Subject: Self-driving robot for wash carts and racks

We build washers and sterilisers for hospitals and sell them through dealers. Their customers want a self-driving transport robot that fetches wash carts and shelf racks, docks nose first at a table or conveyor, and moves the load across, either way. We expect to sell 150 a year.

A load weighs up to 150 kg, with its centre of mass up to 500 mm above two flat steel runners. These are 30 mm wide and 582 mm apart between centre lines. Racks are 640 mm wide and 900 mm long, and come hot and dripping. The robot must hold 3 litres of water until it is emptied. A transfer may take 10 s, and nothing may leave the robot on the way.

Our stations carry the runners 776 mm above the floor. Sites differ by 10 mm up or down, and a dealer's fitter must be able to match that. Each station has two pockets, 55 mm deep and 60 mm high, centred 725 mm up, from 145 to 386 mm either side of its middle. At the back of the robot's right-hand pocket is a latch plate, 250 mm off centre and 735 mm up. It takes 5 to 20 N, and the robot must report contact.

The robot travels at 1.2 m/s over 5 % ramps, 3 mm sills and wet floors (friction 0.3). Laden, it must stop within 1 m on a wet, level floor, and it must satisfy ISO 3691-4. It has to turn round in a 1,500 mm corridor and pass 1,000 mm doors. Keep it under 1,250 mm long, 950 mm high and 275 kg empty. It works ten hours a day and charges itself at floor contacts between trips.

We are a sheet-metal and machining shop. We can't tool up for moulded housings, and two fitters do the final assembly.

# The design

**What the load and the floor ask for**

I plan on 225 kg empty (base 148, pedestal 27, deck 50), so 375 kg laden, or 3,680 N.

- Ramp: 5 % takes 184 N, and rolling at an assumed 2 % takes 74 N. Together that is 258 N.
- Sill: a 100 mm castor needs 0.36 of its load to climb 3 mm. The castors carry 3,680 − 2 × 810 = 2,060 N. Once the end stop bar comes forward, the centre of mass lies about mid-length, 292 mm behind the front pair's contact and 368 mm ahead of the rear pair's. The front pair then carries about 1,150 N, so the sill takes 415 N. The other pair's rolling, 2 % of about 900 N, adds 18 N, which makes 433 N. The driven tyres' own rolling costs motor torque, not grip.
- Stopping: 500 N of braking gives 500/375 = 1.33 m/s². The rack then needs 200 N to hold it, a friction of 0.14 that wet rollers may not give.

**Turning in 1,500 mm, and keeping grip**

| Choice | Taken | Weighed against it | Why that loses |
|---|---|---|---|
| Steering | two driven wheels at mid-length, four castors | one steered wheel ahead of a fixed axle 330 mm behind the middle | the front deck corner swings at √(438² + 843²) = 950 mm, a 1.9 m circle |
| Wheel mounting | sprung swing arms, 10 mm each way | wheels fixed to the chassis | with the castors on 3 mm high spots, the driven wheels hang clear |
| Load transfer | driven rollers on cross shafts | two driven belts under the runners | wet belts and their beds lie over the tray and are hard to wipe |
| Shafts | four, 270 mm apart | three, 405 mm apart | the parked rack's centre lies 49 mm behind the middle shaft, or up to 81 − 49 = 32 mm ahead of it once the end stop bar comes forward; either way that shaft can carry nearly the whole rack, which then rocks on it |
| Deck height | four threaded studs | deck welded to the pedestal | can't follow ±10 mm between sites |

With four shafts and the bar forward, the rack's centre lies at least 135 − 32 = 103 mm behind the second shaft. Even if only the inner two carry it, at 1.33 m/s² it tips only above 760 mm, and the brief has 500.

**The wheel drive**

Each arm pivots 160 mm behind the axle. Its spring sits 240 mm from the pivot and gives 11.7 N/mm × 40 mm = 468 N. That puts about 700 N on the tyre, and the arm's own weight brings it to about 810 N. The pivot is only 58 mm above the floor, so a forward pull relieves the tyre by just 58/160 = 0.36 of itself. On a wet floor both tyres pull 440 N.

A 0.95 N m motor through a 25:1 planetary reducer gives 20 N m at the wheel after losses. On a 100 mm radius that is 400 N for the pair, and 800 N at peak. At 3,000 rpm the wheel turns at 120 rpm, or 1.26 m/s. Spring-applied brakes of 1 N m on the motor tails give 500 N in all, and hold without power.

The wheel overhangs the outer bearing by 40.5 mm. At the bump stop the tyre carries about 1,070 N, and on a dry floor it can push sideways with 0.6 of that, 640 N, at a radius of 100 mm. The 25 mm C45 shaft then sees (1,070 × 40.5 + 640 × 100) / 1,534 = 70 MPa. In normal running the outer 6205 bearing carries 810 × 67.5/27 = 2,025 N. Its life is (14,000/2,025)³ = 330 million turns.

**Moving a dripping rack**

One 3.2 N m gearmotor drives the first shaft by a 20:30 belt, and three more belts link the shafts. After losses, 4.5 N m on a 31 mm roller radius gives 145 N. Reaching 0.3 m/s in 0.5 s takes 90 N, and rolling at 3 % takes 44 N.

Each shaft is one 20 mm bar of 303 from housing to housing, which keeps both runners at the same speed. If the whole rack bears on one shaft for a moment, each roller takes 736 N at up to 68.5 mm from the bearing, which is 64 MPa. The shaft slopes 0.6° at its ends, so I use self-aligning bearings. The left one locates; the right one floats 2 mm each way.

Heat eases the acetal rollers' press fit, so a set screw in each hub also stands in a hole of the roller's neck and drives it.

The tray is 316. Slingers, lip seals and foam rings guard the shaft holes. The sump falls to a drain, a hose and a quarter-turn valve on the pedestal. A second hose ends under the base, 42 mm above the floor.

**Keeping it aboard, and knowing that it has docked**

A 16 mm pin rises 28 mm above the rollers in front of the right runner, and sinks 8 mm below them. With 200 N at its tip, 41 mm above its guide, it sees 20 MPa. A self-locking worm motor lifts it through a 36 mm crank, so it stays up without power. A steel bar stops the rack at the rear.

Two tapered acetal blocks enter the station's pockets. They are 50 mm deep and 50 mm high, and reach from 147 to 384 mm off the middle, which leaves 2 mm at each side, 5 mm above and below, and 5 mm at the back. Their inner ramps catch 35 mm of side error. A sprung plunger (10 working coils) meets the latch plate with 7 N, rising to 18 N when flush, and its tail passes an inductive sensor.

**Making 150 a year without moulded housings**

| Pieces | Material | Process, and what it asks |
|---|---|---|
| Chassis | S235, 3 to 8 mm | laser-cut, welded, powder coated; webs and bulkheads slot together |
| Pedestal frame | S235 tube | sawn, welded, zinc plated; sleeves keep the stud nuts from crushing the tubes |
| Skins, deck frame, housings | 304, mostly 1.5 to 6 mm | laser-cut, bent or rolled; separate ribs stiffen the skins |
| Side covers, button cups | DC01, PA12 | laser-cut; printed from powder, so no mould |
| Tray, sump, drain | 316 | folded or turned, welded, passivated |
| Swing arms, bearing housings, wheel hubs | 6061-T6 | milled or turned; paired bearing seats finished in one set-up |
| Wheel shafts; deck shafts, stop pin, plunger | C45; 303 | turned, with milled keyways or slots |
| Rollers, docking blocks, guide bars | acetal | turned or milled |
| Treads | TPU | moulded onto grooved, drilled hubs, then turned true |
| Light diffusers | PC | extruded profile, sawn |

The treads and the diffuser profile need tools of their own. No housing does.

Bought parts are motors, reducers, brakes, encoders, castors, bearings, belts, the 24 V 72 Ah battery, scanners, controller and sensors.

**Stopping, and the leads**

A front scanner looks out through a slot 28 mm high in the nose, and a second one stands behind the pedestal. The second looks out 460 mm above the floor, over anyone lying behind a reversing robot. It must move down into the tail; its place round the battery has to be worked out. Either scanner, or any of seven stop buttons, cuts all four drives and applies the brakes. Motor, brake and encoder leads reach the swing arms with a loop for their travel. Five leads rise through a split entry into the pedestal. The deck's leads plug into keyed sockets in the control box lid.

**Putting it together**

The chassis is welded first. The drive units are built on the bench and bolted on from below. Electrics, skins, top cover and pedestal follow. The finished deck, at about 50 kg, is lowered on its studs by a hoist, levelled, plugged in and closed from below. Spherical washers under the nuts take up lean. At 150 a year, two fitters must finish about three robots a week; that isn't shown yet, and a trial build has to be timed.

For service, the rear door lifts off two pins. The battery then slides out after its plugs and two screws.

**Check against the brief**

| Target | Verdict |
|---|---|
| 150 kg load | to be tested: the deck shafts see 64 MPa, but pedestal and deck frame still need a load test |
| 3 litres held | met at rest: 8,350 mm² × 536 mm = 4.5 litres, still 19 mm below the rim; sloshing in a hard stop is to be tested |
| Transfer in 10 s | met at a driven conveyor: about 6 s, with the creep at the end and the pin's stroke; missed at an undriven table: the front rollers stand 108 mm behind the deck's edge and can't reach a rack there, so the deck needs a puller or the table a drive; the buyer must say which tables have one |
| Load stays aboard | missed until the end stop bar comes forward, side strips keep the runner behind the pin, and the pin is checked: on wet rollers the rack can slide forward and strike the pin; their grip is to be tested |
| 776 mm, ±10 mm | met: ±15 mm |
| Latch 5 to 20 N, contact reported | met: 7 to 18 N |
| 1.2 m/s | met: 1.26 m/s at rated motor speed |
| 5 % ramp, wet | met: 258 N of 440 N; in the dip at the ramp's foot the tyres hang 8 mm lower and still pull about 320 N |
| 3 mm sill, wet | to be tested: 433 N of 440 N from a standstill; when rolling, 3.5 J lifts the castor pair, and 0.2 m/s brings 7.5 J |
| Stop within 1 m, wet | to be tested: 0.62 m of braking in reverse, the worse way, leaves 0.3 s for reaction |
| ISO 3691-4 | missed until the rear scanner sits low; the rest is to be tested |
| 1,500 mm corridor | met: 1,363 mm circle |
| 1,000 mm door | met: 878 mm |
| 1,250 mm long | met: 1,137 mm, from plunger to panel stop button |
| 950 mm high | met: 836 mm, or 851 mm with the deck raised |
| 275 kg | 225 kg estimated; to be weighed |
| Ten hours a day | to be tested: 1,728 Wh covers 173 W on average before any charging; two brass pads underneath take 20 A from the floor contacts |

Five weak spots remain:

- With the robot empty, full braking lifts the rear castors. The tyres then carry 1,620 + 0.36 × 500 = 1,800 N of the 2,207 N, so a centre of mass above 0.24 m is enough, and deck and pedestal put it higher. A softer stop for the empty robot has to be worked out, and must be tried first. It can't pitch over: 500 N at roller height makes 388 N m, and the weight holds it with 2,207 N × 0.292 m = 644 N m.
- A 900 mm rack can slide 81 mm before it meets the pin. Without grip it strikes with 200 N × 0.081 m = 16 J, which the pin isn't sized for. The end stop bar must come forward, so that a parked rack stands close behind the pin; the load sensors' new places and the blow that is left have to be worked out.
- Between the housings a rack has 21 mm of play to each side. When it stands fully to the right, its runner begins 276 + 21 = 297 mm from the middle, and the pin ends at 296 mm, so the rack can slide out past it. Acetal strips 15 mm thick on both housing walls would leave 6 mm of play; their fixing has to be worked out.
- The deck shafts don't lift out, so the tray is wiped beneath them.
- The skins' lower fixings at the sides and tail are shimmed by hand.

Not yet in the model that follows:

- the low rear scanner, which holds up release
- the new places of the end stop bar and load sensors, and the pin's check, which hold it up too
- the side strips on the housing walls, without which it can't be released either
- a puller for undriven tables, if the buyer has any
- a softer stop for the empty robot

design.py (build123d, millimetres) builds the pieces and their assembly, and ends with product, the parts list, where each made piece names the folder of its shop programs. Its other words: bodies: what moves as one, the first standing still; joins: how the copies of a body hold; joints: a tree, each at 0 in the pose drawn; stops: copies that meet at the end of a range; loops: pins that close a linkage; couples: gears, screws, belts and cables; rolls: how it runs on the floor; springs: their two ends; cables: drawn only; order: each copy with the way it comes from, and how far; show: about six seconds of the product at work; along: threaded on before the wire is fixed; carries: the load of its use; yearly: how many are made in a year; spec: the ratings, loads, sizes and flows of such a product; drives: what moves each axis; tools: tool points with their payload; unit: two parts of one bought reducer or screw. Part 1 of 5:

FILE: design.py
"""Wash cart transport robot: a differential-drive base, a pedestal and a roller deck.

The docking end looks toward -y, the robot's left is +x, and the origin lies on the floor between the drive wheels.
"""

import math
from functools import cache

from build123d import *


LEFT, RIGHT = SIDES = (1, -1)
UP, DOWN = (Align.CENTER, Align.CENTER, Align.MIN), (Align.CENTER, Align.CENTER, Align.MAX)
PITCH = {3: 0.5, 4: 0.7, 5: 0.8, 6: 1, 8: 1.25, 12: 1.75}
CLEAR = {3: 3.4, 4: 4.5, 5: 5.5, 6: 6.6, 8: 9, 12: 13.5}  # clearance holes
STUD_NUT = {12: (18, 10.8)}  # across flats, height
LOCK_NUTS = {8: (13, 4), 12: (17, 4), 16: (22, 5), 22: (25, 3)}  # of sensors, valve and buttons
CIRCLIPS = {16: (15.2, 2.2, 1, 3.7), 17: (16.2, 2.3, 1, 3.8), 25: (23.9, 3, 1.2, 4.4)}  # groove, width, thickness and lug
CLINCH_HOLE, CLINCH_BODY = {3: 4.2, 5: 6.4, 6: 8.7}, {3: (6.3, 1.5), 5: (8.7, 2), 6: (11, 4)}  # self-clinching nuts; M3 standoffs take the same hole
DOWEL_HOLE, SINK = 5.97, 1.12  # reamed for a pressed 6 m6 pin; a countersink's radius over its thread
O_RING, O_RING_DEEP = 1.5, 1.15  # the cord, and its groove
PLUG_D, PLUG_L, PLUG_THREAD, PLUG_HOLE = 15, 44, 8, 17  # a lead's moulded M12 plug, and the hole that passes it
WASHER_T = 1.6  # ISO 7093, M6
SKIN, PANEL, RIB = 1.5, 2, 3  # sheet thicknesses
SEAM, LEAD_IN = 1, 0.5  # the gap between skins, and the chamfer of a bore

# Base skins
BASE_HALF, BASE_TOP, SKIRT = 360, 383, 38
SKIN_TOP = BASE_TOP - PANEL
NOSE_TOP, NOSE_SLOT, NOSE_SKIRT, TAIL = -471, -497, -484, 468  # the nose leans back from the slot, up and down
FACET_X, FACET_ANGLE = 200, 35
FLANK_R, NOSE_R, TAIL_R = 90, 40, 20
SLOT_LOW, SLOT_HIGH, SLOT_END = 182, 210, -122
WINDOW_FOOT, WINDOW_HEAD, WINDOW_TOP = 145, 123, 71  # half widths and height of the low window
DISC_Y, DISC_Z = 15, 210  # middle of the side cover and its light ring
SIDE_WAIST, SIDE_END = 232, 196  # half lengths of the side cover
RING_D, CAP_D, DISC_H = 210, 176, 10
CUP_Y, CUP_Z, CUP_R, CUP_DEEP = -167, 289, 34, 14  # pocket of the side stop button
BUTTON_HOLE = 22.3
DOOR_HALF = 184
RANGE_Z, RANGE_H, RANGE_LONG, RANGE_SHORT = 72, 14, 320, 140  # slots of the rear range sensors
RANGE_T, RANGE_SCREW = 9, 100  # their cases
DOOR_BAR_Y = TAIL - SKIN - 2.5  # the middle one stays on the chassis and looks through the door's slot, so no lead goes to the door
BAR_BRACKET_Y, BAR_BRACKET_SCREWS = DOOR_BAR_Y - SKIN - RANGE_T, [(s * 60, 432) for s in SIDES]
CLIPS_Y = (137, 411)  # P-clips hold the range bars' leads under the rear plate
P_CLIP_D = 10  # diameter of the cable, pipe or hose that it holds
P_CLIP_W = 12  # width of the steel band
P_CLIP_T = 0.8  # thickness of the band
P_CLIP_LINER = 1.5  # thickness of the rubber under the band
P_CLIP_BEND = 1.5  # inner radius of the upper leg's bend
P_CLIP_HOLE = 5.3  # screw hole
P_CLIP_HX = 13.0  # from the bundle's axis to the screw
P_CLIP_END = 19.0  # from the bundle's axis to the legs' end
P_CLIP_RUN = 5.34  # straight rubber on the lower leg
P_CLIP_ARC = 285  # how far the rubber goes round the loop
P_CLIP_WIDE = 14.4  # width over the rubber
HATCH_Z, HATCH_W, HATCH_H = 322, 110, 46
HATCH_MAGNET, HATCH_SOCKET, LATCH_BOLT_Y = 48, 14, 450
PORT_HALF, PORT_DEEP, PORT_THREAD = 32, 18, 14  # the recess behind the hatch, and the thread that each socket has free in it for a plug's nut
LATCH_Z, LATCH_W, LATCH_H = 305, 40, 84
COVER_SCREWS = [(s * x, y) for s in SIDES for x, y in ((52, -442), (245, -400), (330, -200), (330, 0), (330, 200), (245, 397), (52, 439))]
RIB_W, NARROW_RIB_W = 45, 34
NOSE_RIB_SCREWS = [(s * x, y) for s in SIDES for x, y in ((330, -260), (130, -463))]
TAIL_RIB_SCREWS = [(338, 285), (310, 364)]
SIDE_LUGS_Y, LUG_W, LUG_HOLE = (-150, 180), 40, 28.5
SHIM, SHIM_T = 20, 3  # side covers and tail hang on the top frame; their lower lugs and ribs pass 3 under the plates, and are shimmed to suit, 1 to 5
SHIM_WAY = (30, 25)  # the tail's shims are pushed in so far outward and rearward
DOOR_GAP = 2.5  # under the rear top rib
DOOR_PINS, DOOR_PIN_L, DOOR_RIB_HALF = [(s * 168, 455) for s in SIDES], 24, 178  # the battery slides out between the pins
DISC_SCREW_R, DISC_THREAD, DISC_BOARD_R, DISC_PLUG_Z = 43, 7.3, 62, 66
RING_BOARD, STANDOFF_L, ANTENNA_D = (168, 106), 4, 56
STANDOFF_ANGLES = (20, 125, -125, -20)  # from the plug

# Pedestal
SLEEVE_X, SLEEVE_Y, SLEEVE_R, SLEEVE_STEP = 258, 327, 26, 7
SLEEVE_SEAM = 459
SLEEVE_TOP = 490
SLEEVE_SPLIT = SLEEVE_Y + SLEEVE_STEP - SLEEVE_R - 4  # joint of the upper sleeve and of the belly
SLEEVE_LUGS = [(s * (SLEEVE_X - SKIN - LUG_HOLE), y) for s in SIDES for y in (-70, 70)]
CONSOLE_HALF, CONSOLE_LOW, CONSOLE_DEEP = 210, 490, 30
CONSOLE_OPEN = 575  # the top of the opening in its front
DISPLAY_Z, DISPLAY_W, DISPLAY_H, DISPLAY_DEEP, SCREEN = 569, 186, 92, 22, (80, 56)
PANEL_STOP = (-63, 18)
VALVE_X, VALVE_Z, VALVE_IN, VALVE_HALF, VALVE_BORE, BALL_R = 175, 430, 17, 20, 8, 8  # the drain valve stands inside the sleeve's rear wall
VALVE_Y = SLEEVE_Y - VALVE_IN
HOSE_BORE, HOSE_D, HOSE_LAP, HOSE_BEND = 13, 19, 22, 42
OUTLET_Y, OUTLET_Z, OUTLET_BENDS_Z = 430, 42, (330, 200)
REAR_SCANNER_Y, REAR_SCANNER_Z, REAR_SCANNER_W = 392, 403, 100
REAR_BRACKET_SCREW, REAR_LEAD_Z = (64, 30), 22

# Deck
DECK_HALF, DECK_FRONT, DECK_REAR, DECK_TOP, DECK_R = 438, -513, 522, 819, 27
DECK_MID, DECK_INNER = (DECK_FRONT + DECK_REAR) / 2, DECK_REAR - DECK_FRONT - 2 * PANEL
WELL_HALF, WELL_TOP, LEDGE = 341, 806, 764
ROOF_ANGLE = math.degrees(math.atan2(DECK_TOP - WELL_TOP, DECK_HALF - WELL_HALF))
SILL, BACK_TOP, END_BAR = 757, 787, (8, 10)
KEEL, KEEL_R, BELLY_ANGLE = 594, 100, 5.7  # the underside is a shallow V
TRAY_HALF, TRAY_Z = 320, 697
SUMP_HALF, SUMP_FRONT, SUMP_REAR = 268, -350, 450
DRAIN_Y, DRAIN_Z, DRAIN_D, DRAIN_L = 275, 658, 68, 41
LIGHT_Z, LIGHT_H, LIGHT_GAP = 792.5, 9, 6
LIGHT_WALL, LIGHT_DEEP, LIGHT_ROOF, LIGHT_FOOT, TAPE_W = 1.5, 14.5, 9, -1.5, 8  # the channel behind the light strip, from the flank and from LIGHT_Z
LIGHT_BOND, LIGHT_END = 1.5, 1.5  # the diffuser's elastic bond, and the room for the warm diffuser at each end
HOOK_LOW, HOOK_TOP, HOOK_END, HOOK_PLAY = -5, 5, 40, 0.35  # the cover's edge may stand 3.5 high or low
TAPE_Z, TAPE_LEAD_Y = LIGHT_FOOT + TAPE_W / 2, 20 - DECK_INNER / 2
HOOK_IN = LIGHT_DEEP + LIGHT_WALL + HOOK_PLAY
DECK_BUTTONS = [(s, y) for s in SIDES for y in (DECK_MID - 466, DECK_MID + 466)]
DECK_BUTTON_X = 387
SHAFT_Z, SHAFT_PITCH, SHAFT_D = 745, 270, 20
SHAFTS_Y = [(k - 1.5) * SHAFT_PITCH for k in range(4)]
ROLLER_X, ROLLER_D, ROLLER_W, COLLAR_D, COLLAR_W = 276, 62, 30, 40, 9
SLINGER_D, SLINGER_T, SLINGER_BORE = 46, 3, 27.4
GUIDE_X, GUIDE_L, GUIDE_W, GUIDE_T, GUIDE_SCREW = 272, 212, 40, 10, 76
GUIDES_Y = [(k - 1) * SHAFT_PITCH for k in range(3)]
DOCK_IN, DOCK_OUT, DOCK_DEEP, DOCK_Z, DOCK_H, DOCK_EDGE = 147, 384, 50, 725, 50, 1.2
DOCK_SCREWS_X = (200, 355)
PLUNGER_X, PLUNGER_Z, PLUNGER_D, PLUNGER_OUT, PLUNGER_ROLLER = -250, 735, 12, 30, 10
PLUNGER_STROKE, PLUNGER_ROLLER_Y = PLUNGER_OUT + 1, DECK_FRONT - DOCK_DEEP - PLUNGER_OUT + PLUNGER_ROLLER / 2
STOP_X, STOP_Y, STOP_D, STOP_TOP = -288, -490, 16, 775
STOP_TAIL, PIN_SEAL, PIN_O_RING = 12, (24, 5), 18  # the pin's end below its groove, its wiper, and the bore of the O-ring under its block
STOP_BLOCK_Y, STOP_BLOCK_L, STOP_BLOCK_TOP, STOP_BLOCK_EDGE = DECK_FRONT + PANEL + 0.5, 48, 768, 1.5
STOP_STROKE, STOP_DROP = 36, STOP_TOP - STOP_BLOCK_TOP  # the pin sinks flush with its block, 8 under the rollers, and rises 28 above them
STOP_SCREWS = [(-309, -500), (-309, -474)]
# Inductive: they sense the rack's left runner 11 above them. The rear one stands 16 from the steel panel, clear of the end stop bar
LOAD_SENSORS, CUBE, CUBE_H, CUBE_BASE = [(278, -473), (278, 484)], 40, 67, 25
CUBE_SCREW, CUBE_LEAD, CUBE_LEAD_D, CUBE_HOLE, GASKET_T, GASKET_SET = 12, -12, 7.6, -8, 1.5, 1.2  # the lead's outlet and the hole for its plug lie so far off centre
JOG_X, JOGS_Z, JOG_DEEP = 405, (744, 711), 37
BLANK_Y, BLANK_HOLE = 470, 12
PAD_L, PAD_T = 26, 17

# Chassis
PLATE_Z, PLATE_T, WEB_T, FRAME_T = 128, 8, 5, 3
PLATE_TOP, FRAME_Z = PLATE_Z + PLATE_T, SKIN_TOP - RIB - FRAME_T
CHASSIS_GAP = 5  # from the outside of the skins
BAY = 120  # half length of the drive bay
WEB_X, WEB_FRONT, WEB_REAR, WEB_LAP = 150, -455, 440, 200
BULKHEAD_HALF = BASE_HALF - SKIN - 0.5
SHELF_Z, SHELF_T, SHELF_HALF = 186, 6, 290
SHELF_TOP, CUP_FLOOR = SHELF_Z + SHELF_T, 4
BACKING_X = BASE_HALF - CUP_DEEP - CUP_FLOOR - 0.3
SLOT_BACK, FLOOR_LEAD_Y, MOTOR_LEAD_X = -297, -170, 195
RAIL, RAIL_HALF, RAIL_Y, RAIL_SLOT, RAIL_DEEP, RAIL_SCREW_X = 40, 245, 270, 8.2, 11, 90
RAIL_Z = SKIN_TOP - RAIL
CASTORS = [(s * 210, y) for y in (-330, 330) for s in SIDES]
CASTOR_D, CASTOR_W, CASTOR_TRAIL, CASTOR_HOLES = 100, 32, 38, (80, 60)
SCANNER_Y, SCANNER_HALF, SCANNER_HEAD, SCANNER_FOOT_X, SCANNER_SCREW = -390, 55, 84, 78, 25
SCANNER_SIDE_Z, SCANNER_LEAD_Z = 48, 258
LOW_LASER_Y, LOW_LASER_EAR, SPEAKER_Y, SPEAKER_EAR = -410, 42, -250, 47
CORE_HALF, CORE_DEEP, CORE_H = 128, 70, 80
CORE_SCREWS = [(s * 100, y) for s in SIDES for y in (-82, 82)]
BATTERY_FRONT, BATTERY_W, BATTERY_L, BATTERY_H, BATTERY_FOOT = 127, 290, 295, 175, (100, 433)
CHARGE_Y, CHARGE_Z, CHARGE_T, CHARGE_PAD_X, CHARGE_POSTS = 250, 46, 15, 32, (140, 70)
CHARGE_PAD_T, CHARGE_PAD_SCREWS, CHARGE_SLEEVE = 5, 50, 8
BATTERY_POLES, POLE_GAP, FUSE_H, CONTACTOR_H = [(-100, 380), (0, 380)], 28, 30, 62
SWITCHGEAR_X, FUSE_Y, CONTACTOR_Y, SWITCHGEAR_EAR = -212, 214, 160, 32
ENTRY_X, ENTRY_Y, ENTRY_PITCH = 10, -72, 23  # a split cable entry on the top cover; its cut-out passes the leads with their plugs
ENTRY_SIZE, ENTRY_CUT, ENTRY_HOLES = (147, 58, 17), (112, 36), (130, 32)
RISER_D = {"terminals": 9, "panel": 6, "relay": 7, "switch": 6, "scanner": 7}  # power, operator panel, safety, network and rear scanner
RISER_X = {name: ENTRY_X + (k - 2) * ENTRY_PITCH for k, name in enumerate(RISER_D)}
RISER_Y, RISER_IN_Z, BOX_RISERS = -55, 432, ("terminals", "relay", "switch")  # their sockets on the core unit; three plug into the control box's front

# Wheel drive
WHEEL_D, WHEEL_W, WHEEL_X, TREAD_T, TREAD_CROWN, TREAD_EDGE = 200, 50, 295, 8, 0.5, 3
AXLE_Z, WHEEL_WEB, WHEEL_BORE, WHEEL_RECESS, WHEEL_WASHER_T = WHEEL_D / 2, 15, 25, 11, 6
RIM_GROOVES_Z, RIM_GROOVE, RIM_HOLES, RIM_HOLE = (12, 38), (4, 2), 12, (6, 4)  # they key the tread on; width or diameter, and depth
ARM_X, ARM_T, ARM_HUB, ARM_NOSE, ARM_BOSS = 240, 50, 46, 5, 28
ARM_MID, ARM_OUT = ARM_X + ARM_T / 2, ARM_X + ARM_T
PIVOT_Y, PIVOT_Z, PIVOT_D, BUSH_D = 160, 58, 16, 18  # the pivot lies low, so that driving and braking change the tyre's load little
BLOCK_T, BLOCK_SCREW, BLOCK_LEG, BLOCK_EAR = 20, 29, 30, 22
BLOCK_DOWEL_L, BLOCK_DOWEL_DEEP = 16, 11
BLOCK_X = ARM_T / 2 + 1.2 + BLOCK_T / 2  # from the arm's middle
SWING = 3.6  # degrees each way: 10 mm at the wheel
# Each spring gives 11.7 N/mm x 40 mm, which with the arm's weight is 810 N at the tyre, less 0.36 of a forward pull. The rated 20 N m need a friction of 0.27,
# the brake's 25 N m 0.28 forward and 0.35 in reverse, the 40 N m peak 0.6. On a wet floor (0.3) both tyres pull 440 N; the laden robot takes a 3 mm sill with 400 N.
SPRING_Y, SPRING_D, SPRING_WIRE, SPRING_COILS, SPRING_FREE, SEAT_T = -80, 40, 4.5, 8, 115, 3
SPRING_Z = AXLE_Z + ARM_NOSE + SEAT_T
SPRING_L = SHELF_Z - SEAT_T - SPRING_Z
DROOP_Y, DROOP_D, DROOP_H, BUMP_H = 225, 30, 15, 30
WHEEL_BEARING, DECK_BEARING = (25, 52, 15), (17, 40, 16)  # 6205, and 2203, which aligns itself
CAP_T, CAP_SPIGOT, REDUCER_PILOT, PILOT_D = 10, 3, 5, 44
WHEEL_BEARINGS_X = (ARM_X + REDUCER_PILOT, ARM_OUT - CAP_SPIGOT - WHEEL_BEARING[2])
REDUCER_L, REDUCER_SCREW, MOTOR_L, MOTOR_SCREW, BRAKE_L, BRAKE_SCREW_R, ENCODER_L = 85, 34, 85, 32, 29, 24, 18
BRAKE_D, BRAKE_BORE = 56, 8
REDUCER_RATIO, ENCODER_SCREW_R, MOTOR_LEAD_UP, MOTOR_SOCKET = 25, 23.5, 53, -34
MOTOR_X = ARM_X - REDUCER_L
BRAKE_X = MOTOR_X - MOTOR_L
ENCODER_X = BRAKE_X - BRAKE_L
KEYS = {"hub": (8, 7, 20, 4), "reducer": (6, 6, 25, 3.5), "pulley": (5, 5, 50, 3)}  # DIN 6885: width, height, length, depth in the shaft
HUB_KEY_X, REDUCER_KEY_X, PULLEY_KEY_X = 321.5, 223, 397

# Pedestal frame and control box
TUBE, TUBE_WALL, FOOT_L, FOOT_W, FOOT_T, FOOT_SCREW = 30, 2, 90, 40, 6, 32
FOOT_GASKET_W, FOOT_GASKET_T = 6, 3
POST_X, POST_TOP, CROSS_Y, STUD_Y, LONG_TUBE = 195, 530, 238, 200, 580
STUD_TOP, STUD_L, BOSS_Z, BOSS = 643, 150, 620, 25
# Each stud has 4.5 of play all round in its sleeve: 2.8 for both weldments, and 1.6 for a lean of 1 degree, which the spherical washers take up.
LONG_TUBE_W, TUBE_SLEEVE, SLEEVE_BORE = 40, 25.8, 21
CONE_SEAT, CONE_MOUTH, BALL_WASHER, BALL_WASHER_R = (14.2, 36, 6), 22, (13, 24, 4.6), 17  # DIN 6319 G and C for M12: bore, outside and height; the cone has 120 degrees
BOX_Y, BOX_W, BOX_L, BOX_H, BOX_WALL = 105, 300, 230, 150, 3
BOX_SCREWS = [(s * 105, y) for s in SIDES for y in (8, 204)]
BOX_FLOOR = BASE_TOP + 10  # top of the bosses
DIN_Y, DIN_H = 62, 7.5
BOARD_Y, BOARD_W, BOARD_L, BOARD_T = 156, 170, 76, 1.6
BOARD_HOLES = [(s * 80, y) for s in SIDES for y in (-33, 33)]
PLUG_ROW = 26
BOARD_PLUGS = {  # on the deck controller: x, and the front (-1) or rear (1) row
    "stop motor": (-66, -1), "dock sensor": (-52, -1), "stop down": (-38, -1), "stop up": (-24, -1), "supply": (-6, -1), "bus": (14, -1), "front load": (46, -1),
    "driver": (62, -1), "stop supply": (-68, 1), "right light": (-52, 1), "jog": (-31, 1), "rear load": (46, 1), "left light": (62, 1)}
MODULES = {"terminals": (-80, 110, 55, 70), "relay": (10, 22.5, 115, 99), "switch": (45, 30, 70, 70), "driver": (105, 60, 65, 70)}  # on the rail: x, width, height, depth
LID_SOCKETS = {  # keyed M12 sockets, which take the deck's leads from above: x and y
    "stop motor": (-100, 135), "dock sensor": (-70, 135), "stop down": (-40, 135), "stop up": (-10, 135), "front load": (50, 135),
    "deck motor signals": (80, 135), "deck motor": (110, 135),  # Hall sensors and brake on an A-coded one of 8 poles and 2 A; the phases on an L-coded one of 16 A
    "panel stop": (-112, 180), "right stops": (-82, 180), "right light": (-52, 180), "jog": (-22, 180), "left stops": (8, 180), "rear load": (38, 180), "left light": (68, 180)}
SOCKET_OUT, SOCKET_IN = 13, 10

# Deck frame and drive
BEAM_X, BEAM_T, BEAM_TOP, CROSS_RIB_T = WELL_HALF + SKIN, 4, 800, 6
BEAM_OUT = BEAM_X + BEAM_T
FOOT_FRONT, FOOT_IN, FOOT_OUT, BELLY_EDGE = -410, 312, 382, 346  # across, they count along the belly's slope
BELLY_SCREW, BELLY_SCREWS_Y, HOUSING_SCREW, HOUSING_SCREW_Y = 328, (-395, -60, 275, 335, 495), 366, 400
# Each shaft is one ground bar. Under 370 N on each roller it bears 31 MPa, and slopes 0.3 degrees at bearings that allow 1.5.
SHAFT_FLOAT = 2  # the left bearing locates the shaft; the right one floats so far each way in its housing, for what the welded frame strays
ROLLER_BORE, ROLLER_SEAT, SLEEVE_D, HUB_END, HUB_BORE = 36, 24, 28, 318, SHAFT_D + 0.04  # the hub's bore is F8, on the bar's h9
SLEEVE_SCREW, BEARING_FIT, ACETAL_FIT = ROLLER_W + 4.5, 0.005, 0.08  # the bearing seats are k5 to m5
HOUSING_NOSE, HOUSING_FLANGE, HOUSING_SCREW_R, FOAM_T, FOAM_SET = 33, 6, 31.5, 4, 2.7
NOSE_X = TRAY_HALF + SKIN + FOAM_SET
DECK_BEARING_X, DECK_SEAL, BORE_GROOVE = BEAM_OUT + 3, (SHAFT_D, 28, 6), (42.5, 1.85)  # the groove is for DIN 472 40 x 1.75
DECK_SEAL_X, SHAFT_HOLE = DECK_BEARING_X - 1, SHAFT_D + 2
PULLEY_X, PULLEY_L, PULLEY_FACE = 369, 28, 18  # the teeth's middle lies PULLEY_FACE from the hub's end
BELT_X = (PULLEY_X + PULLEY_FACE, PULLEY_X + 2 * PULLEY_L - PULLEY_FACE)  # inner and outer run
BELT_PITCH, BELT_W, BELT_BACK, SHAFT_TEETH, MOTOR_TEETH = 5, 15, 1.17, 30, 20  # HTD 5M
PULLEYS = {SHAFT_TEETH: (33, 51, 14, 5), MOTOR_TEETH: (23, 36, 10, 4)}  # hub, flange, bore and set screw
MOTOR_BELT_C, MOTOR_BELT_ANGLE = 97.17, 60  # for a belt of 64 teeth
DECK_MOTOR_Y = SHAFTS_Y[0] - MOTOR_BELT_C * math.cos(math.radians(MOTOR_BELT_ANGLE))
DECK_MOTOR_Z = SHAFT_Z - MOTOR_BELT_C * math.sin(math.radians(MOTOR_BELT_ANGLE))
DECK_MOTOR_D, DECK_MOTOR_L, DECK_MOTOR_SCREW_R, MOTOR_SPACER = 56, 190, 22.5, 12
MOTOR_PLATE_X = BEAM_OUT + MOTOR_SPACER
MOTOR_PLATE_SCREWS = [(-44, -8), (-20, 44), (44, 6)]  # from the motor's axis
IDLER_D, IDLER_W, IDLER_BORE, IDLER_OFF = 32, 18, 15, 2.5
IDLER_Z = SHAFT_Z - 4.5  # tightens a belt of 140 teeth
CRANK_SWING, CRANK_Z = 30, 662  # the lever swings so far above and below level
CRANK, CRANK_PIN_Z = STOP_STROKE / 2 / math.sin(math.radians(CRANK_SWING)), CRANK_Z - STOP_STROKE / 2 + STOP_DROP
CRANK_POSE = math.degrees(math.asin((CRANK_Z - CRANK_PIN_Z) / CRANK))
LEVER_DOWN, LEVER_UP = CRANK_POSE - CRANK_SWING, CRANK_POSE + CRANK_SWING
# The lever reaches the lower sensor's edge with the pin 1.8 under the rollers, and covers half its face 4 degrees before the end, with the pin 5.7 under them.
FLAG_R, FLAG_ANGLE = 35, CRANK_SWING + 7
CRANK_Y, LEVER_T, LEVER_X = STOP_Y + 33.5, 8, STOP_X + 18.5
PLUNGER_COLLAR, PLUNGER_FLATS, PLUNGER_POCKET, PLUNGER_TAIL = 22, 16, PLUNGER_STROKE + 4, -8
PLUNGER_SPRING, SPRING_HOLE, SPRING_BACK = (14.5, 1, 68), 16, 16.5  # diameter, wire and free length; its seat lies behind the front panel's face
DOCK_SENSOR_GAP, STOP_SENSOR_GAP, CONTACTS_DEEP = 1, 0.8, 38
TAIL_D, TAIL_BORE, DOCK_SENSOR_Y, STOP_BLOCK_IN = 10, 12, DECK_FRONT + 29, PLUNGER_X + 16  # the plunger's tail passes the docking sensor's face
DOCK_SENSOR_X = PLUNGER_X + TAIL_D / 2 + DOCK_SENSOR_GAP
WORM_X = STOP_X + 25  # the worm gearmotor's face
WORM_SCREWS = [(y, z) for y in (-13, 35) for z in (-15, 15)]  # from its shaft
LOOM_Y, LOOM_Z = (-70, 70), 656  # cable holes of the beams
BUSHINGS = {"Wall": (24, RIB), "Floor": (36, PLATE_T), "Shelf": (36, SHELF_T), "Beam": (30, BEAM_T), "Belly": (18, SKIN), "Hose": (22, PLATE_T)}  # cable and hose holes: diameter and sheet
GROMMETS = {"Tray": (PLUG_HOLE, 4, SKIN), "Cover": (23, HOSE_D - 0.4, PANEL), "Sleeve": (20, PLUG_D - 0.4, SKIN)}  # hole, bore and sheet
TRAY_LEAD = (PLUNGER_X + 80, DOCK_SENSOR_Y)
PANEL_LEAD_X, RUN_Z, CROSS_RUN_Z = -116, 635, 652  # cables under the tray run along and across at these heights


# ---------------------------------------------------------------- outlines and places


def sin(degrees):
    return math.sin(math.radians(degrees))


def cos(degrees):
    return math.cos(math.radians(degrees))


def tan(degrees):
    return math.tan(math.radians(degrees))


def at(x, y, z, up=(0, 0, 1), ahead=None):
    """A place whose z points along up, and whose x along ahead."""
    return Plane((x, y, z), ahead or ((0, 1, 0) if abs(up[0]) > 0.9 else (1, 0, 0)), up).location


def circle_of(radius, count, start=0):
    return [(radius * cos(start + 360 * k / count), radius * sin(start + 360 * k / count)) for k in range(count)]


def grid_of(across, along, centre=(0, 0)):
    return [(centre[0] + s * across / 2, centre[1] + t * along / 2) for s in SIDES for t in SIDES]


def mirrored(corners):
    """The corners of one half, followed by those of the other."""
    return [*corners, *[(-u, *rest) for u, *rest in reversed(corners) if u]]


def outline(corners):
    """A closed outline. A third number rounds that corner, or chamfers it if it is negative."""
    with BuildSketch() as sketch:
        Polygon(*[tuple(c[:2]) for c in corners], align=None)
        for u, v, size in (c for c in corners if len(c) > 2):
            corner = sketch.vertices().sort_by_distance((u, v, 0))[0]
            fillet(corner, size) if size > 0 else chamfer(corner, -size)
    return sketch.sketch


def strip(line, t):
    """The section of bent sheet, which lies left of the line. A third number is that bend's inside radius; else it is t."""
    points, near, far = [Vector(*c[:2]) for c in line], [], []
    ways = [(b - a).normalized() for a, b in zip(points, points[1:])]
    for corner, point, before, after in zip(line, points, [ways[0], *ways], [*ways, ways[-1]]):
        other = point + Vector(0, 0, t).cross(before + after) / (1 + before.dot(after))
        inside, turn = corner[2] if len(corner) > 2 else t, before.cross(after).Z
        bent = abs(turn) > 1e-6
        near.append((point.X, point.Y, *[inside + t * (turn > 0)] * bent))
        far.append((other.X, other.Y, *[inside + t * (turn < 0)] * bent))
    return outline(near + far[::-1])


def holes(d, points):
    """Round holes in the open sketch."""
    with Locations(*points):
        Circle(d / 2, mode=Mode.SUBTRACT)


def window(u0, u1, v0, v1, r=10):
    """A rounded opening in the open sketch."""
    with Locations(((u0 + u1) / 2, (v0 + v1) / 2)):
        RectangleRounded(abs(u1 - u0), abs(v1 - v0), r, mode=Mode.SUBTRACT)


def bore(d, depth, *places):
    """Round holes in the open part, each sunk along -z of its place."""
    with Locations(*places):
        Cylinder(d / 2, depth, align=DOWN, mode=Mode.SUBTRACT)


def lead_in(builder, *diameters):
    """Chamfers the mouths of these bores."""
    chamfer([edge for edge in builder.edges().filter_by(GeomType.CIRCLE) if edge.is_closed and round(2 * edge.radius, 2) in diameters], LEAD_IN)


def block(x, y, z, mode=Mode.ADD):
    """A box in the open part, between the given ends."""
    with Locations(tuple(sum(ends) / 2 for ends in (x, y, z))):
        Box(*[abs(b - a) for a, b in (x, y, z)], mode=mode)


def rod(d, length, *places):
    """Round bosses on the open part, each rising along z of its place."""
    with Locations(*places or [(0, 0, 0)]):
        Cylinder(d / 2, length, align=UP)


def turn(profile):
    """Revolves corners (radius, z) about z, in the open part."""
    revolve(Plane.XZ * outline(profile), Axis.Z)


def turn_out(profile):
    revolve(Plane.XZ * outline(profile), Axis.Z, mode=Mode.SUBTRACT)


def nose_at(z):
    """The y of the base's front face at that height."""
    if z > SLOT_HIGH:
        return NOSE_SLOT + (NOSE_TOP - NOSE_SLOT) * (z - SLOT_HIGH) / (SKIN_TOP - SLOT_HIGH)
    return NOSE_SLOT + (NOSE_SKIRT - NOSE_SLOT) * max(SLOT_LOW - z, 0) / (SLOT_LOW - SKIRT)


def end_corners(face, inset, flank_r, face_r):
    """The left half of the base's front or rear end in plan, from the face to the flank, set in from the skin."""
    way, x, flank = math.copysign(1, face), FACET_X - inset * tan(FACET_ANGLE / 2), BASE_HALF - inset
    y = face - way * inset
    return [(x, y, max(face_r - inset, 5)), (flank, y - way * (flank - x) * tan(FACET_ANGLE), max(flank_r - inset, 5))]


def nose(z, inset, end=None):
    """The front end in plan at that height, from flank to flank, which run back to end."""
    half = end_corners(nose_at(z), inset, FLANK_R + 2 * bool(inset), NOSE_R) + [(BASE_HALF - inset, end)] * (end is not None)
    return mirrored(half[::-1])[::-1]


def tail(inset, end=None):
    """The rear end in plan, from flank to flank, which run forward to end."""
    half = end_corners(TAIL, inset, TAIL_R, TAIL_R) + [(BASE_HALF - inset, end)] * (end is not None)
    return mirrored(half[::-1])


def rear_facet(side, z, inset=0):
    """The middle of a rear facet, looking outward."""
    out = Vector(side * sin(FACET_ANGLE), cos(FACET_ANGLE), 0)
    middle = Vector(side * (FACET_X + BASE_HALF) / 2, TAIL - (BASE_HALF - FACET_X) / 2 * tan(FACET_ANGLE), z) - out * inset
    return at(*middle, tuple(out), (-out.Y, out.X, 0))


def hatch_socket(way, inset=0):
    """The face of the service socket (-1) or the brake release socket (1), or a place behind it."""
    return rear_facet(LEFT, HATCH_Z, SKIN + PORT_DEEP - PORT_THREAD + inset) * Pos(way * HATCH_SOCKET)


def scanner_socket():
    """The mouth of the rear scanner's plug as it sits on its socket, looking along the lead."""
    return at(0, REAR_SCANNER_Y - REAR_SCANNER_W / 2 - 2, REAR_SCANNER_Z + REAR_LEAD_Z, (0, -1, 0))


def on_flank(side, x, y, z):
    """A place on a flank, looking outward, with its x upward."""
    return at(side * x, y, z, (side, 0, 0), (0, 0, 1))


def facing_rear(x, y, z):
    return at(x, y, z, (0, 1, 0), (-1, 0, 0))


def hanging(x, y, z):
    return at(x, y, z, (0, 0, -1))


def belly_z(x, above=0):
    """The height of the deck's underside, or of a plane that lies above it."""
    return KEEL + abs(x) * tan(BELLY_ANGLE) + above / cos(BELLY_ANGLE)


def on_belly(side, along, y, above=0):
    """A place on the deck's underside, looking down; along counts from the keel up the slope."""
    c, s = cos(BELLY_ANGLE), sin(BELLY_ANGLE)
    return at(side * (along * c - above * s), y, KEEL + along * s + above * c, (side * s, 0, -c), (side * c, 0, s))


def under_belly(low):
    """All that lies below the deck's underside, down to low."""
    section = outline([(0, KEEL, KEEL_R + SKIN), (DECK_HALF, belly_z(DECK_HALF)), (DECK_HALF, low), (-DECK_HALF, low), (-DECK_HALF, belly_z(DECK_HALF))])
    with BuildPart() as room:
        extrude(Plane.XZ * section, DECK_REAR + 10, both=True)
    return room.part


def on_roof(side, y):
    """The place of a stop button on a housing's sloping top."""
    return at(side * DECK_BUTTON_X, y, WELL_TOP + (DECK_BUTTON_X - WELL_HALF) * tan(ROOF_ANGLE), (-side * sin(ROOF_ANGLE), 0, cos(ROOF_ANGLE)), (0, 1, 0))


# ---------------------------------------------------------------- base skins


def side_outline(grow=0):
    """The side cover in y and z: straight above and below, bowed at both ends."""
    with BuildSketch() as sketch:
        with BuildLine():
            for way in SIDES:
                ThreePointArc(*[(DISC_Y + way * (half + grow), z) for half, z in ((SIDE_END, SKIRT - grow), (SIDE_WAIST, DISC_Z), (SIDE_END, SKIN_TOP + grow))])
            for z in (SKIRT - grow, SKIN_TOP + grow):
                Line((DISC_Y - SIDE_END - grow, z), (DISC_Y + SIDE_END + grow, z))
        make_face()
    return sketch.sketch


def nose_skin(low, high):
    """A front skin between two heights: one section, rolled at its four corners, that leans as the nose does."""
    lean = math.degrees(math.atan2(nose_at(high) - nose_at(low), high - low))
    square = Plane((0, nose_at(low), low), (1, 0, 0), (0, sin(lean), cos(lean)))
    facet = (BASE_HALF - FACET_X) * tan(FACET_ANGLE) * cos(lean)
    half = [(-BASE_HALF, -NOSE_SLOT - 100), (-BASE_HALF, facet, FLANK_R - SKIN), (-FACET_X, 0, NOSE_R - SKIN)]
    with BuildPart() as skin:
        extrude(square * strip(mirrored(half), SKIN), 2 * (high - low), both=True)
        block((-DECK_HALF, DECK_HALF), (DECK_FRONT, 0), (low, high), Mode.INTERSECT)
        extrude(Plane.YZ * side_outline(SEAM), DECK_HALF, both=True, mode=Mode.SUBTRACT)
    return skin.part


def make_upper_front_skin():
    return nose_skin(SLOT_HIGH, SKIN_TOP)


def make_lower_front_skin():
    flare = (WINDOW_FOOT - WINDOW_HEAD) / (WINDOW_TOP - SKIRT)
    with BuildPart() as skin:
        add(nose_skin(SKIRT, SLOT_LOW))
        extrude(Plane.XZ * outline(mirrored([(WINDOW_FOOT + flare, SKIRT - 1), (WINDOW_HEAD, WINDOW_TOP, 14)])), -DECK_FRONT, mode=Mode.SUBTRACT)
    return skin.part


def make_low_window():
    """Passes the low laser's infrared; bonded behind the notch of the lower front skin."""
    with BuildPart() as pane:
        with BuildSketch():
            RectangleRounded(2 * WINDOW_FOOT + 30, WINDOW_TOP - SKIRT + 15, 3, align=(Align.CENTER, Align.MIN))
        extrude(amount=RIB)
    return pane.part


def make_rear_skin(side):
    face, flank = end_corners(TAIL, 0, TAIL_R - SKIN, TAIL_R - SKIN)
    with BuildPart() as skin:
        extrude(Plane.XY.offset(SKIRT) * strip([(BASE_HALF, DISC_Y), flank, face, (DOOR_HALF + SEAM, TAIL)], SKIN), SKIN_TOP - SKIRT)
        extrude(Plane.YZ * side_outline(SEAM), DECK_HALF, mode=Mode.SUBTRACT)
        with BuildSketch(Plane(rear_facet(LEFT, RANGE_Z))):
            RectangleRounded(RANGE_SHORT, RANGE_H, 2)
            if side == LEFT:
                with Locations((0, HATCH_Z - RANGE_Z)):
                    RectangleRounded(HATCH_W, HATCH_H, 4)
        extrude(amount=-SKIN, mode=Mode.SUBTRACT)
        if side == RIGHT:
            mirror(about=Plane.YZ, mode=Mode.REPLACE)
    return skin.part


def make_left_rear_skin():
    return make_rear_skin(LEFT)


def make_right_rear_skin():
    return make_rear_skin(RIGHT)


def make_battery_door():
    with BuildPart() as door:
        with BuildSketch():
            add(outline(mirrored([(DOOR_HALF, SKIRT, 1), (DOOR_HALF, SKIN_TOP - RIB - DOOR_GAP, 1)])))
            window(-RANGE_LONG / 2, RANGE_LONG / 2, RANGE_Z - RANGE_H / 2, RANGE_Z + RANGE_H / 2, 2)
            window(-LATCH_W / 2, LATCH_W / 2, LATCH_Z - LATCH_H / 2, LATCH_Z + LATCH_H / 2, 3)
        extrude(amount=-SKIN)
    return door.part


def make_service_hatch():
    with BuildPart() as hatch:
        with BuildSketch():
            RectangleRounded(HATCH_W - 2 * SEAM, HATCH_H - 2 * SEAM, 3)
            window(-7, 7, -HATCH_H, SEAM + 2 - HATCH_H / 2, 1.5)  # for a fingernail
        extrude(amount=-SKIN)
    return hatch.part


def standoffs():
    """Round the light disc's middle; the first coordinate points up."""
    return [(DISC_BOARD_R * cos(a), DISC_BOARD_R * sin(a)) for a in STANDOFF_ANGLES]


def make_side_cover():
    with BuildPart() as cover:
        with BuildSketch(Plane.YZ):
            add(side_outline())
            window(DECK_FRONT, SLOT_END, SLOT_LOW, SLOT_HIGH, (SLOT_HIGH - SLOT_LOW) / 2 - 0.5)
            window(DECK_FRONT, CUP_Y + CUP_R, CUP_Z - CUP_R, CUP_Z + CUP_R, CUP_R - 0.5)
            with Locations((DISC_Y, DISC_Z)):  # behind the light disc
                holes(64, [(0, 0)])
                holes(24, [(0, DISC_PLUG_Z)])
                holes(CLEAR[3], [p[::-1] for p in circle_of(DISC_SCREW_R, 3, 180)])
                holes(CLINCH_HOLE[3], [p[::-1] for p in standoffs()])
        extrude(amount=SKIN / 2, both=True)
    return cover.part


def make_button_cup():
    """The pocket of a side stop button, bonded behind the cover; its x points forward."""
    wall, reach = 2, 52
    with BuildPart() as cup:
        for grow, depth in ((7, wall), (wall, CUP_DEEP - SKIN + CUP_FLOOR)):
            with BuildSketch():
                Circle(CUP_R + grow)
                Rectangle(reach + grow, 2 * (CUP_R + grow), align=(Align.MIN, Align.CENTER))
            extrude(amount=-depth)
        with BuildSketch():
            Circle(CUP_R)
            Rectangle(reach, 2 * CUP_R, align=(Align.MIN, Align.CENTER))
        extrude(amount=SKIN - CUP_DEEP, mode=Mode.SUBTRACT)
        bore(BUTTON_HOLE, 2 * CUP_DEEP, (0, 0, 0))
    return cup.part


def make_light_ring():
    """An opal cone, lit through its bore by side-looking LEDs; the cap's rim holds it on the cover."""
    seat = DISC_H - 2.5
    with BuildPart() as ring:
        turn([(CAP_D / 2 - 3, 0), (RING_D / 2, 0), (RING_D / 2, 1.5), (CAP_D / 2 + 1.5, DISC_H - 0.5), (CAP_D / 2 + 0.2, DISC_H - 0.5), (CAP_D / 2 + 0.2, seat),
              (CAP_D / 2 - 3, seat, -0.3)])
    return ring.part


def make_light_cap():
    """Of plastic, since an antenna lies in its pocket."""
    rim, pocket = DISC_H - 2.5, 35
    with BuildPart() as cap:
        turn([(0, DISC_H), (CAP_D / 2, DISC_H, -0.5), (CAP_D / 2, rim), (51, rim), (51, 0, -0.5), (pocket, 0, -0.5), (pocket, 6), (0, 6)])
        bore(3, DISC_THREAD, *[hanging(x, y, 0) for x, y in circle_of(DISC_SCREW_R, 3, 180)])  # tapped M3
    return cap.part


def entry_screws():
    return grid_of(*ENTRY_HOLES, (ENTRY_X, ENTRY_Y))


def make_top_cover():
    with BuildPart() as cover:
        with BuildSketch():
            add(outline(nose(SKIN_TOP, 0) + tail(0)))
            holes(CLEAR[6], COVER_SCREWS)
            with Locations(*grid_of(2 * POST_X, 2 * RAIL_Y)):  # the pedestal's feet stand on the load rails
                RectangleRounded(FOOT_L + 2, FOOT_W + 2, 5, mode=Mode.SUBTRACT)
            holes(CLINCH_HOLE[5], SLEEVE_LUGS + BOX_SCREWS + entry_screws())
            with Locations((ENTRY_X, ENTRY_Y)):
                RectangleRounded(*ENTRY_CUT, 2, mode=Mode.SUBTRACT)
            holes(GROMMETS["Cover"][0], [(VALVE_X, VALVE_Y)])
        extrude(amount=PANEL)
    return cover.part


def make_foot_gasket():
    """Closed-cell, stuck on the top cover; it grips a pedestal foot, and shuts the gap round it."""
    with BuildPart() as gasket:
        with BuildSketch():
            RectangleRounded(FOOT_L + 2 * FOOT_GASKET_W, FOOT_W + 2 * FOOT_GASKET_W, 8)
            RectangleRounded(FOOT_L - 2.4, FOOT_W - 2.4, 2.8, mode=Mode.SUBTRACT)
        extrude(amount=FOOT_GASKET_T)
    return gasket.part


def foot_screws():
    return [(x + s * FOOT_SCREW, y) for x, y in grid_of(2 * POST_X, 2 * RAIL_Y) for s in SIDES]


# ---------------------------------------------------------------- pedestal sleeves and belly


def make_lower_sleeve():
    """One band, closed by a welded seam at the rear."""
    r, seam = SLEEVE_R - SKIN, -120
    corners = [(-SLEEVE_X, SLEEVE_Y, r), (-SLEEVE_X, -SLEEVE_Y, r), (SLEEVE_X, -SLEEVE_Y, r), (SLEEVE_X, SLEEVE_Y, r)]
    with BuildPart() as sleeve:
        extrude(strip([(seam - 0.15, SLEEVE_Y), *corners, (seam + 0.15, SLEEVE_Y)], SKIN), SLEEVE_TOP - BASE_TOP)
        bore(17, SKIN, facing_rear(VALVE_X, SLEEVE_Y, VALVE_Z - BASE_TOP))
        bore(GROMMETS["Sleeve"][0], SKIN, facing_rear(0, SLEEVE_Y, REAR_SCANNER_Z + REAR_LEAD_Z - BASE_TOP))
        bore(CLINCH_HOLE[5], SKIN, *[facing_rear(s * REAR_BRACKET_SCREW[0], SLEEVE_Y, REAR_SCANNER_Z + REAR_BRACKET_SCREW[1] - BASE_TOP) for s in SIDES])
    return sleeve.part


def upper_sleeve(way):
    """The front (-1) or rear (1) part of the upper sleeve; its top edge follows the belly."""
    x, y = SLEEVE_X + SLEEVE_STEP, SLEEVE_Y + SLEEVE_STEP
    line = mirrored([(way * x, SLEEVE_SPLIT + way * 0.25), (way * x, way * y, SLEEVE_R - SKIN)])
    with BuildPart() as sleeve:
        extrude(Plane.XY.offset(SLEEVE_SEAM) * strip(line, SKIN), TRAY_Z - SLEEVE_SEAM)
        add(under_belly(BASE_TOP), mode=Mode.INTERSECT)
    return sleeve.part


def make_front_sleeve():
    return upper_sleeve(-1)


def make_rear_sleeve():
    return upper_sleeve(1)


def belly(front, rear):
    """A panel of the deck's underside, with a bay for the pedestal."""
    edge = BELLY_EDGE * cos(BELLY_ANGLE)
    with BuildPart() as panel:
        extrude(Plane.XZ.offset(-rear) * strip([(-edge, belly_z(edge)), (0, KEEL, KEEL_R), (edge, belly_z(edge))], SKIN), rear - front)
        with BuildSketch(Plane.XY.offset(KEEL - 5)):
            RectangleRounded(2 * SLEEVE_X - 20, 2 * SLEEVE_Y - 4, 10)
        extrude(amount=60, mode=Mode.SUBTRACT)
        bore(CLEAR[4], SKIN, *[on_belly(s, BELLY_SCREW, y) for s in SIDES for y in BELLY_SCREWS_Y if front < y < rear])
    return panel.part


def make_front_belly():
    return belly(DECK_FRONT + PANEL + 0.5, SLEEVE_SPLIT - 0.25)


def make_rear_belly():
    with BuildPart() as panel:
        add(belly(SLEEVE_SPLIT + 0.25, DECK_REAR - PANEL - 0.5))
        bore(BUSHINGS["Belly"][0], SKIN, on_belly(RIGHT, -PANEL_LEAD_X, DECK_REAR - CONSOLE_DEEP / 2))  # the operator panel's lead
        block((10 - DISPLAY_W / 2, DISPLAY_W / 2 - 10), (DECK_REAR - DISPLAY_DEEP - 2, DECK_REAR), (DISPLAY_Z, TRAY_Z), Mode.SUBTRACT)  # its case
    return panel.part


def display_screws():
    return grid_of(DISPLAY_W - 10, DISPLAY_H - 10)

def display_opening(face):
    """Cuts the operator panel's opening and nut holes in the open part, whose outer face lies at that y. Console and rear panel share them."""
    with BuildSketch(Plane(facing_rear(0, face, DISPLAY_Z))) as opening:
        RectangleRounded(DISPLAY_W - 22, DISPLAY_H - 10, 2)
        with Locations(*display_screws()):
            Circle(CLINCH_HOLE[3] / 2)
    extrude(opening.sketch, -PANEL, mode=Mode.SUBTRACT)


def make_console():
    """The operator panel's housing under the deck's rear edge: a pan that opens forward and upward."""
    front, inner = DECK_REAR - CONSOLE_DEEP + PANEL, CONSOLE_HALF - 2 * PANEL - 1
    with BuildPart() as pan:
        extrude(Plane.XY.offset(CONSOLE_LOW + 2 * PANEL + 1) * strip(mirrored([(CONSOLE_HALF, front), (CONSOLE_HALF, DECK_REAR)]), PANEL), 150)
        extrude(Plane.YZ * strip([(front, CONSOLE_LOW), (DECK_REAR, CONSOLE_LOW), (DECK_REAR, CONSOLE_LOW + 20)], PANEL), inner, both=True)
        add(under_belly(BASE_TOP), mode=Mode.INTERSECT)
        display_opening(DECK_REAR)
    return pan.part


def make_console_front():
    """The back of the operator panel shows through its opening."""
    with BuildPart() as plate:
        block((-CONSOLE_HALF, CONSOLE_HALF), (0, PANEL), (CONSOLE_LOW, TRAY_Z))
        add(under_belly(BASE_TOP), mode=Mode.INTERSECT)
        extrude(Plane.XZ * outline(mirrored([(DISPLAY_W / 2, CONSOLE_LOW), (DISPLAY_W / 2, CONSOLE_OPEN, 5)])), -PANEL, mode=Mode.SUBTRACT)
    return plate.part


# ---------------------------------------------------------------- deck skins


def end_panel(top):
    """The outline that closes both housings and the belly; top gives its corners between the housings."""
    return outline(mirrored([(0, KEEL, KEEL_R + SKIN), (DECK_HALF, belly_z(DECK_HALF), DECK_R), (DECK_HALF, DECK_TOP, 2 * SKIN), (WELL_HALF, WELL_TOP, 2 * SKIN), *top]))


def make_front_panel():
    with BuildPart() as panel:
        with BuildSketch(Plane.XZ):
            add(end_panel([(WELL_HALF, LEDGE), (TRAY_HALF, LEDGE, 2 * SKIN), (TRAY_HALF, SILL)]))
            holes(CLEAR[6], [(s * x, DOCK_Z) for s in SIDES for x in DOCK_SCREWS_X])
            holes(SPRING_HOLE, [(PLUNGER_X, PLUNGER_Z)])
        extrude(amount=-PANEL)
    return panel.part


def make_rear_panel():
    with BuildPart() as panel:
        with BuildSketch(Plane.XZ):
            add(end_panel([(WELL_HALF, BACK_TOP)]))
            holes(BUTTON_HOLE, [(JOG_X, z) for z in JOGS_Z])
        extrude(amount=PANEL)
        display_opening(0)
    return panel.part


def make_end_stop_bar():
    """Rims the rear panel above the rollers, from housing to housing: the rack's end stop."""
    with BuildPart() as bar:
        Box(2 * WELL_HALF, *END_BAR)
    return bar.part


def make_housing_top(side):
    line = [(DECK_HALF, LIGHT_Z + LIGHT_GAP / 2), (DECK_HALF, DECK_TOP), (WELL_HALF, WELL_TOP), (WELL_HALF, LEDGE)]
    with BuildPart() as top:
        extrude(Plane.XZ * strip(line, SKIN), DECK_INNER / 2, both=True)
        bore(BUTTON_HOLE, SKIN, *[on_roof(LEFT, y - DECK_MID) for s, y in DECK_BUTTONS if s == LEFT])
        if side == LEFT:
            bore(CLEAR[4], SKIN, side_pad_screw(WELL_HALF, -DECK_MID))
        else:
            mirror(about=Plane.YZ, mode=Mode.REPLACE)
    return top.part


def side_pad_screw(x, shift=0):
    return at(x, DECK_FRONT + PAD_L / 2 + shift, (LEDGE + WELL_TOP) / 2, (-1, 0, 0))


def make_left_housing_top():
    return make_housing_top(LEFT)


def make_right_housing_top():
    return make_housing_top(RIGHT)


def make_housing_cover():
    """Its top edge is folded in and up, and hooks into the light diffuser's slot; it is screwed from below."""
    edge, fold, hook, half = (BELLY_EDGE + SEAM) * cos(BELLY_ANGLE), LIGHT_Z + HOOK_LOW, DECK_HALF - HOOK_IN, DECK_INNER / 2 - 0.5
    line = [(edge, belly_z(edge)), (DECK_HALF, belly_z(DECK_HALF), DECK_R - SKIN), (DECK_HALF, fold), (hook, fold), (hook, LIGHT_Z + HOOK_TOP)]
    with BuildPart() as cover:
        extrude(Plane.XZ * strip(line, SKIN), half, both=True)
        for end in SIDES:  # the hook ends short of the tape's lead
            block((hook - 2 * SKIN, hook + 2 * SKIN), (end * (half - HOOK_END), end * half), (fold - SKIN, DECK_TOP), Mode.SUBTRACT)
        bore(CLEAR[4], SKIN, *[on_belly(LEFT, HOUSING_SCREW, y) for y in housing_screws()])
    return cover.part


def housing_screws():
    return [-HOUSING_SCREW_Y, 0, HOUSING_SCREW_Y]


def diffuser_section():
    """A lens that takes the housing top's edge, a channel whose back wall carries the tape, and a slot for the cover's hook; x counts outward from the flank."""
    lip, sheet, top, near, far = 1, SKIN + LIGHT_BOND, LIGHT_ROOF + LIGHT_WALL, HOOK_IN - HOOK_PLAY, HOOK_IN + SKIN + HOOK_PLAY
    behind, step = -sheet - LIGHT_WALL, LIGHT_GAP / 2 - LIGHT_WALL
    lens = [(-sheet, top), (-sheet, LIGHT_GAP / 2), (0, LIGHT_GAP / 2), (0, LIGHT_H / 2), (lip, LIGHT_H / 2), (lip, -LIGHT_H / 2), (0, -LIGHT_H / 2), (0, LIGHT_FOOT)]
    channel = [(lip - LIGHT_WALL, LIGHT_FOOT), (lip - LIGHT_WALL, step), (behind, step), (behind, LIGHT_ROOF), (-LIGHT_DEEP, LIGHT_ROOF), (-LIGHT_DEEP, LIGHT_FOOT)]
    slot = [(-near, LIGHT_FOOT), (-near, LIGHT_ROOF), (-far, LIGHT_ROOF), (-far, LIGHT_FOOT), (-far - LIGHT_WALL, LIGHT_FOOT), (-far - LIGHT_WALL, top)]
    return lens + channel + slot


def make_light_diffuser():
    with BuildPart() as diffuser:
        extrude(Plane.XZ * outline(diffuser_section()), DECK_INNER / 2 - LIGHT_END, both=True)
        bore(5, 6, on_flank(LEFT, -LIGHT_DEEP, TAPE_LEAD_Y, TAPE_Z))  # for the tape's lead
    return diffuser.part


def make_tray():
    """Shelf, walls and ledges of the drip tray; the sump is welded into its opening."""
    half = [(BEAM_X, LEDGE), (TRAY_HALF, LEDGE), (TRAY_HALF, TRAY_Z)]
    with BuildPart() as tray:
        extrude(Plane.XZ.offset(-DECK_MID) * strip(mirrored(half), SKIN), DECK_INNER / 2, both=True)
        block((-SUMP_HALF, SUMP_HALF), (SUMP_FRONT, SUMP_REAR), (DRAIN_Z, SILL), Mode.SUBTRACT)
        bore(SHAFT_HOLE, SKIN, *[on_flank(s, TRAY_HALF + SKIN, y, SHAFT_Z) for s in SIDES for y in SHAFTS_Y])
        bore(BLANK_HOLE, SKIN, on_flank(RIGHT, TRAY_HALF + SKIN, BLANK_Y, SHAFT_Z))
        bore(STOP_D + 1, SKIN, (STOP_X, STOP_Y, TRAY_Z))
        bore(CLEAR[5], SKIN, *[(x, y, TRAY_Z) for x, y in STOP_SCREWS + cube_screws()])
        bore(GROMMETS["Tray"][0], SKIN, (*TRAY_LEAD, TRAY_Z))
        bore(PLUG_HOLE, SKIN, *[(x, y + CUBE_HOLE, TRAY_Z) for x, y in LOAD_SENSORS])
    return tray.part


def cube_screws():
    return [screw for x, y in LOAD_SENSORS for screw in ears(x, y, CUBE_SCREW)]


def make_sensor_gasket():
    """Shuts the three holes under a load sensor."""
    return flat(mirrored([(CUBE / 2, -CUBE / 2, 2), (CUBE / 2, CUBE / 2, 2)]), GASKET_T, (CLEAR[5], ears(0, 0, CUBE_SCREW)), (PLUG_HOLE, [(0, CUBE_HOLE)]))


def sump_line(rim):
    """The sump's floor in y and z, from the rear: it falls to the drain from both ends."""
    flat = DRAIN_D / 2 + 12
    return [(SUMP_REAR, rim), (SUMP_REAR - 26, DRAIN_Z + 5, 6), (DRAIN_Y + flat, DRAIN_Z, 6), (DRAIN_Y - flat, DRAIN_Z, 6), (SUMP_FRONT + 20, DRAIN_Z + 18, 6), (SUMP_FRONT, rim)]


def make_sump():
    with BuildPart() as sump:
        extrude(Plane.YZ * strip(sump_line(TRAY_Z - SKIN), SKIN), SUMP_HALF, both=True)
        bore(DRAIN_D, SKIN, (0, DRAIN_Y, DRAIN_Z))
    return sump.part


def make_sump_cheek():
    rim, low = TRAY_Z - SKIN, DRAIN_Z - SKIN
    with BuildPart() as cheek:
        with BuildSketch(Plane.YZ):
            add(outline([(SUMP_FRONT - 3, rim), (SUMP_FRONT + 18, low + 17), (DRAIN_Y - 50, low), (SUMP_REAR - 26, low), (SUMP_REAR + 3, rim)]))
        extrude(amount=SKIN / 2, both=True)
    return cheek.part


def make_drain():
    """Welded into the sump from below, flush with its floor; the hose is clipped over its grooved spigot."""
    rim, spigot, end = DRAIN_D / 2 - 0.1, HOSE_BORE / 2 + 0.5, -DRAIN_L
    with BuildPart() as drain:
        turn([(18, 0), (rim, 0), (rim, -SKIN), (rim + 3, -SKIN), (rim + 3, -4, -0.5), (22, -4), (22, -17, -1), (spigot, -17), (spigot, end, -0.8), (5, end), (5, -14), (18, -10)])
        for z in (end + 11, end + 15):
            turn_out([(spigot - 0.6, z), (spigot, z), (spigot, z + 1.5), (spigot - 0.6, z + 1.5)])
    return drain.part


def docking_outline():
    """The left docking block in plan; y counts from the front panel."""
    return [(DOCK_IN, 0), (DOCK_IN, -12, 5), (DOCK_IN + 33, -DOCK_DEEP, 5), (DOCK_OUT - 45, -DOCK_DEEP, 5), (DOCK_OUT - 10, -11, 10.5), (DOCK_OUT, -11, 2), (DOCK_OUT, 0)]


def docking_block(side):
    with BuildPart() as dock:
        with BuildSketch():
            add(outline([(side * x, *rest) for x, *rest in docking_outline()]))
        extrude(amount=DOCK_H / 2, both=True)
        chamfer(dock.edges().filter_by(Plane.XY), DOCK_EDGE)
        bore(6, 19, *[facing_rear(side * x, 0, 0) for x in DOCK_SCREWS_X])  # tapped M6
    return dock.part


def make_left_docking_block():
    return docking_block(LEFT)


def make_right_docking_block():
    with BuildPart() as dock:
        add(docking_block(RIGHT))
        guide = facing_rear(PLUNGER_X, 0, PLUNGER_Z - DOCK_Z)
        bore(PLUNGER_D, DOCK_DEEP, guide)
        with BuildSketch(Plane(guide)):  # keeps the plunger from turning
            RectangleRounded(PLUNGER_COLLAR + 6, PLUNGER_FLATS + 0.2, 6)
        extrude(amount=-PLUNGER_POCKET, mode=Mode.SUBTRACT)
    return dock.part


def make_guide_bar():
    with BuildPart() as bar:
        with BuildSketch():
            add(outline([(x, y, -12) for x, y in mirrored([(GUIDE_W / 2, -GUIDE_L / 2), (GUIDE_W / 2, GUIDE_L / 2)])]))
        extrude(amount=GUIDE_T)
        chamfer(bar.edges().group_by(Axis.Z)[-1], 2)
        with Locations(*[(0, s * GUIDE_SCREW, GUIDE_T) for s in SIDES]):
            CounterSinkHole(CLEAR[5] / 2, 5 * SINK, counter_sink_angle=90)
    return bar.part


def make_guide_bracket():
    """Spot welded to the tray's wall, level with the ledge; x points to the wall."""
    with BuildPart() as bracket:
        extrude(Plane.XZ * strip([(0, -28), (0, 0), (GUIDE_X - TRAY_HALF - 14, 0)], RIB), GUIDE_SCREW + 12, both=True)
        bore(CLINCH_HOLE[5], RIB, *[(GUIDE_X - TRAY_HALF, s * GUIDE_SCREW, 0) for s in SIDES])
    return bracket.part


def make_side_pad():
    """A wear pad at the mouth of the left housing; it stands off the wall along z."""
    with BuildPart() as pad:
        with BuildSketch():
            RectangleRounded(PAD_L, WELL_TOP - LEDGE, 1.5)
        extrude(amount=PAD_T)
        with Locations((0, 0, PAD_T)):
            CounterSinkHole(CLEAR[4] / 2, 4 * SINK, counter_sink_angle=90)
    return pad.part
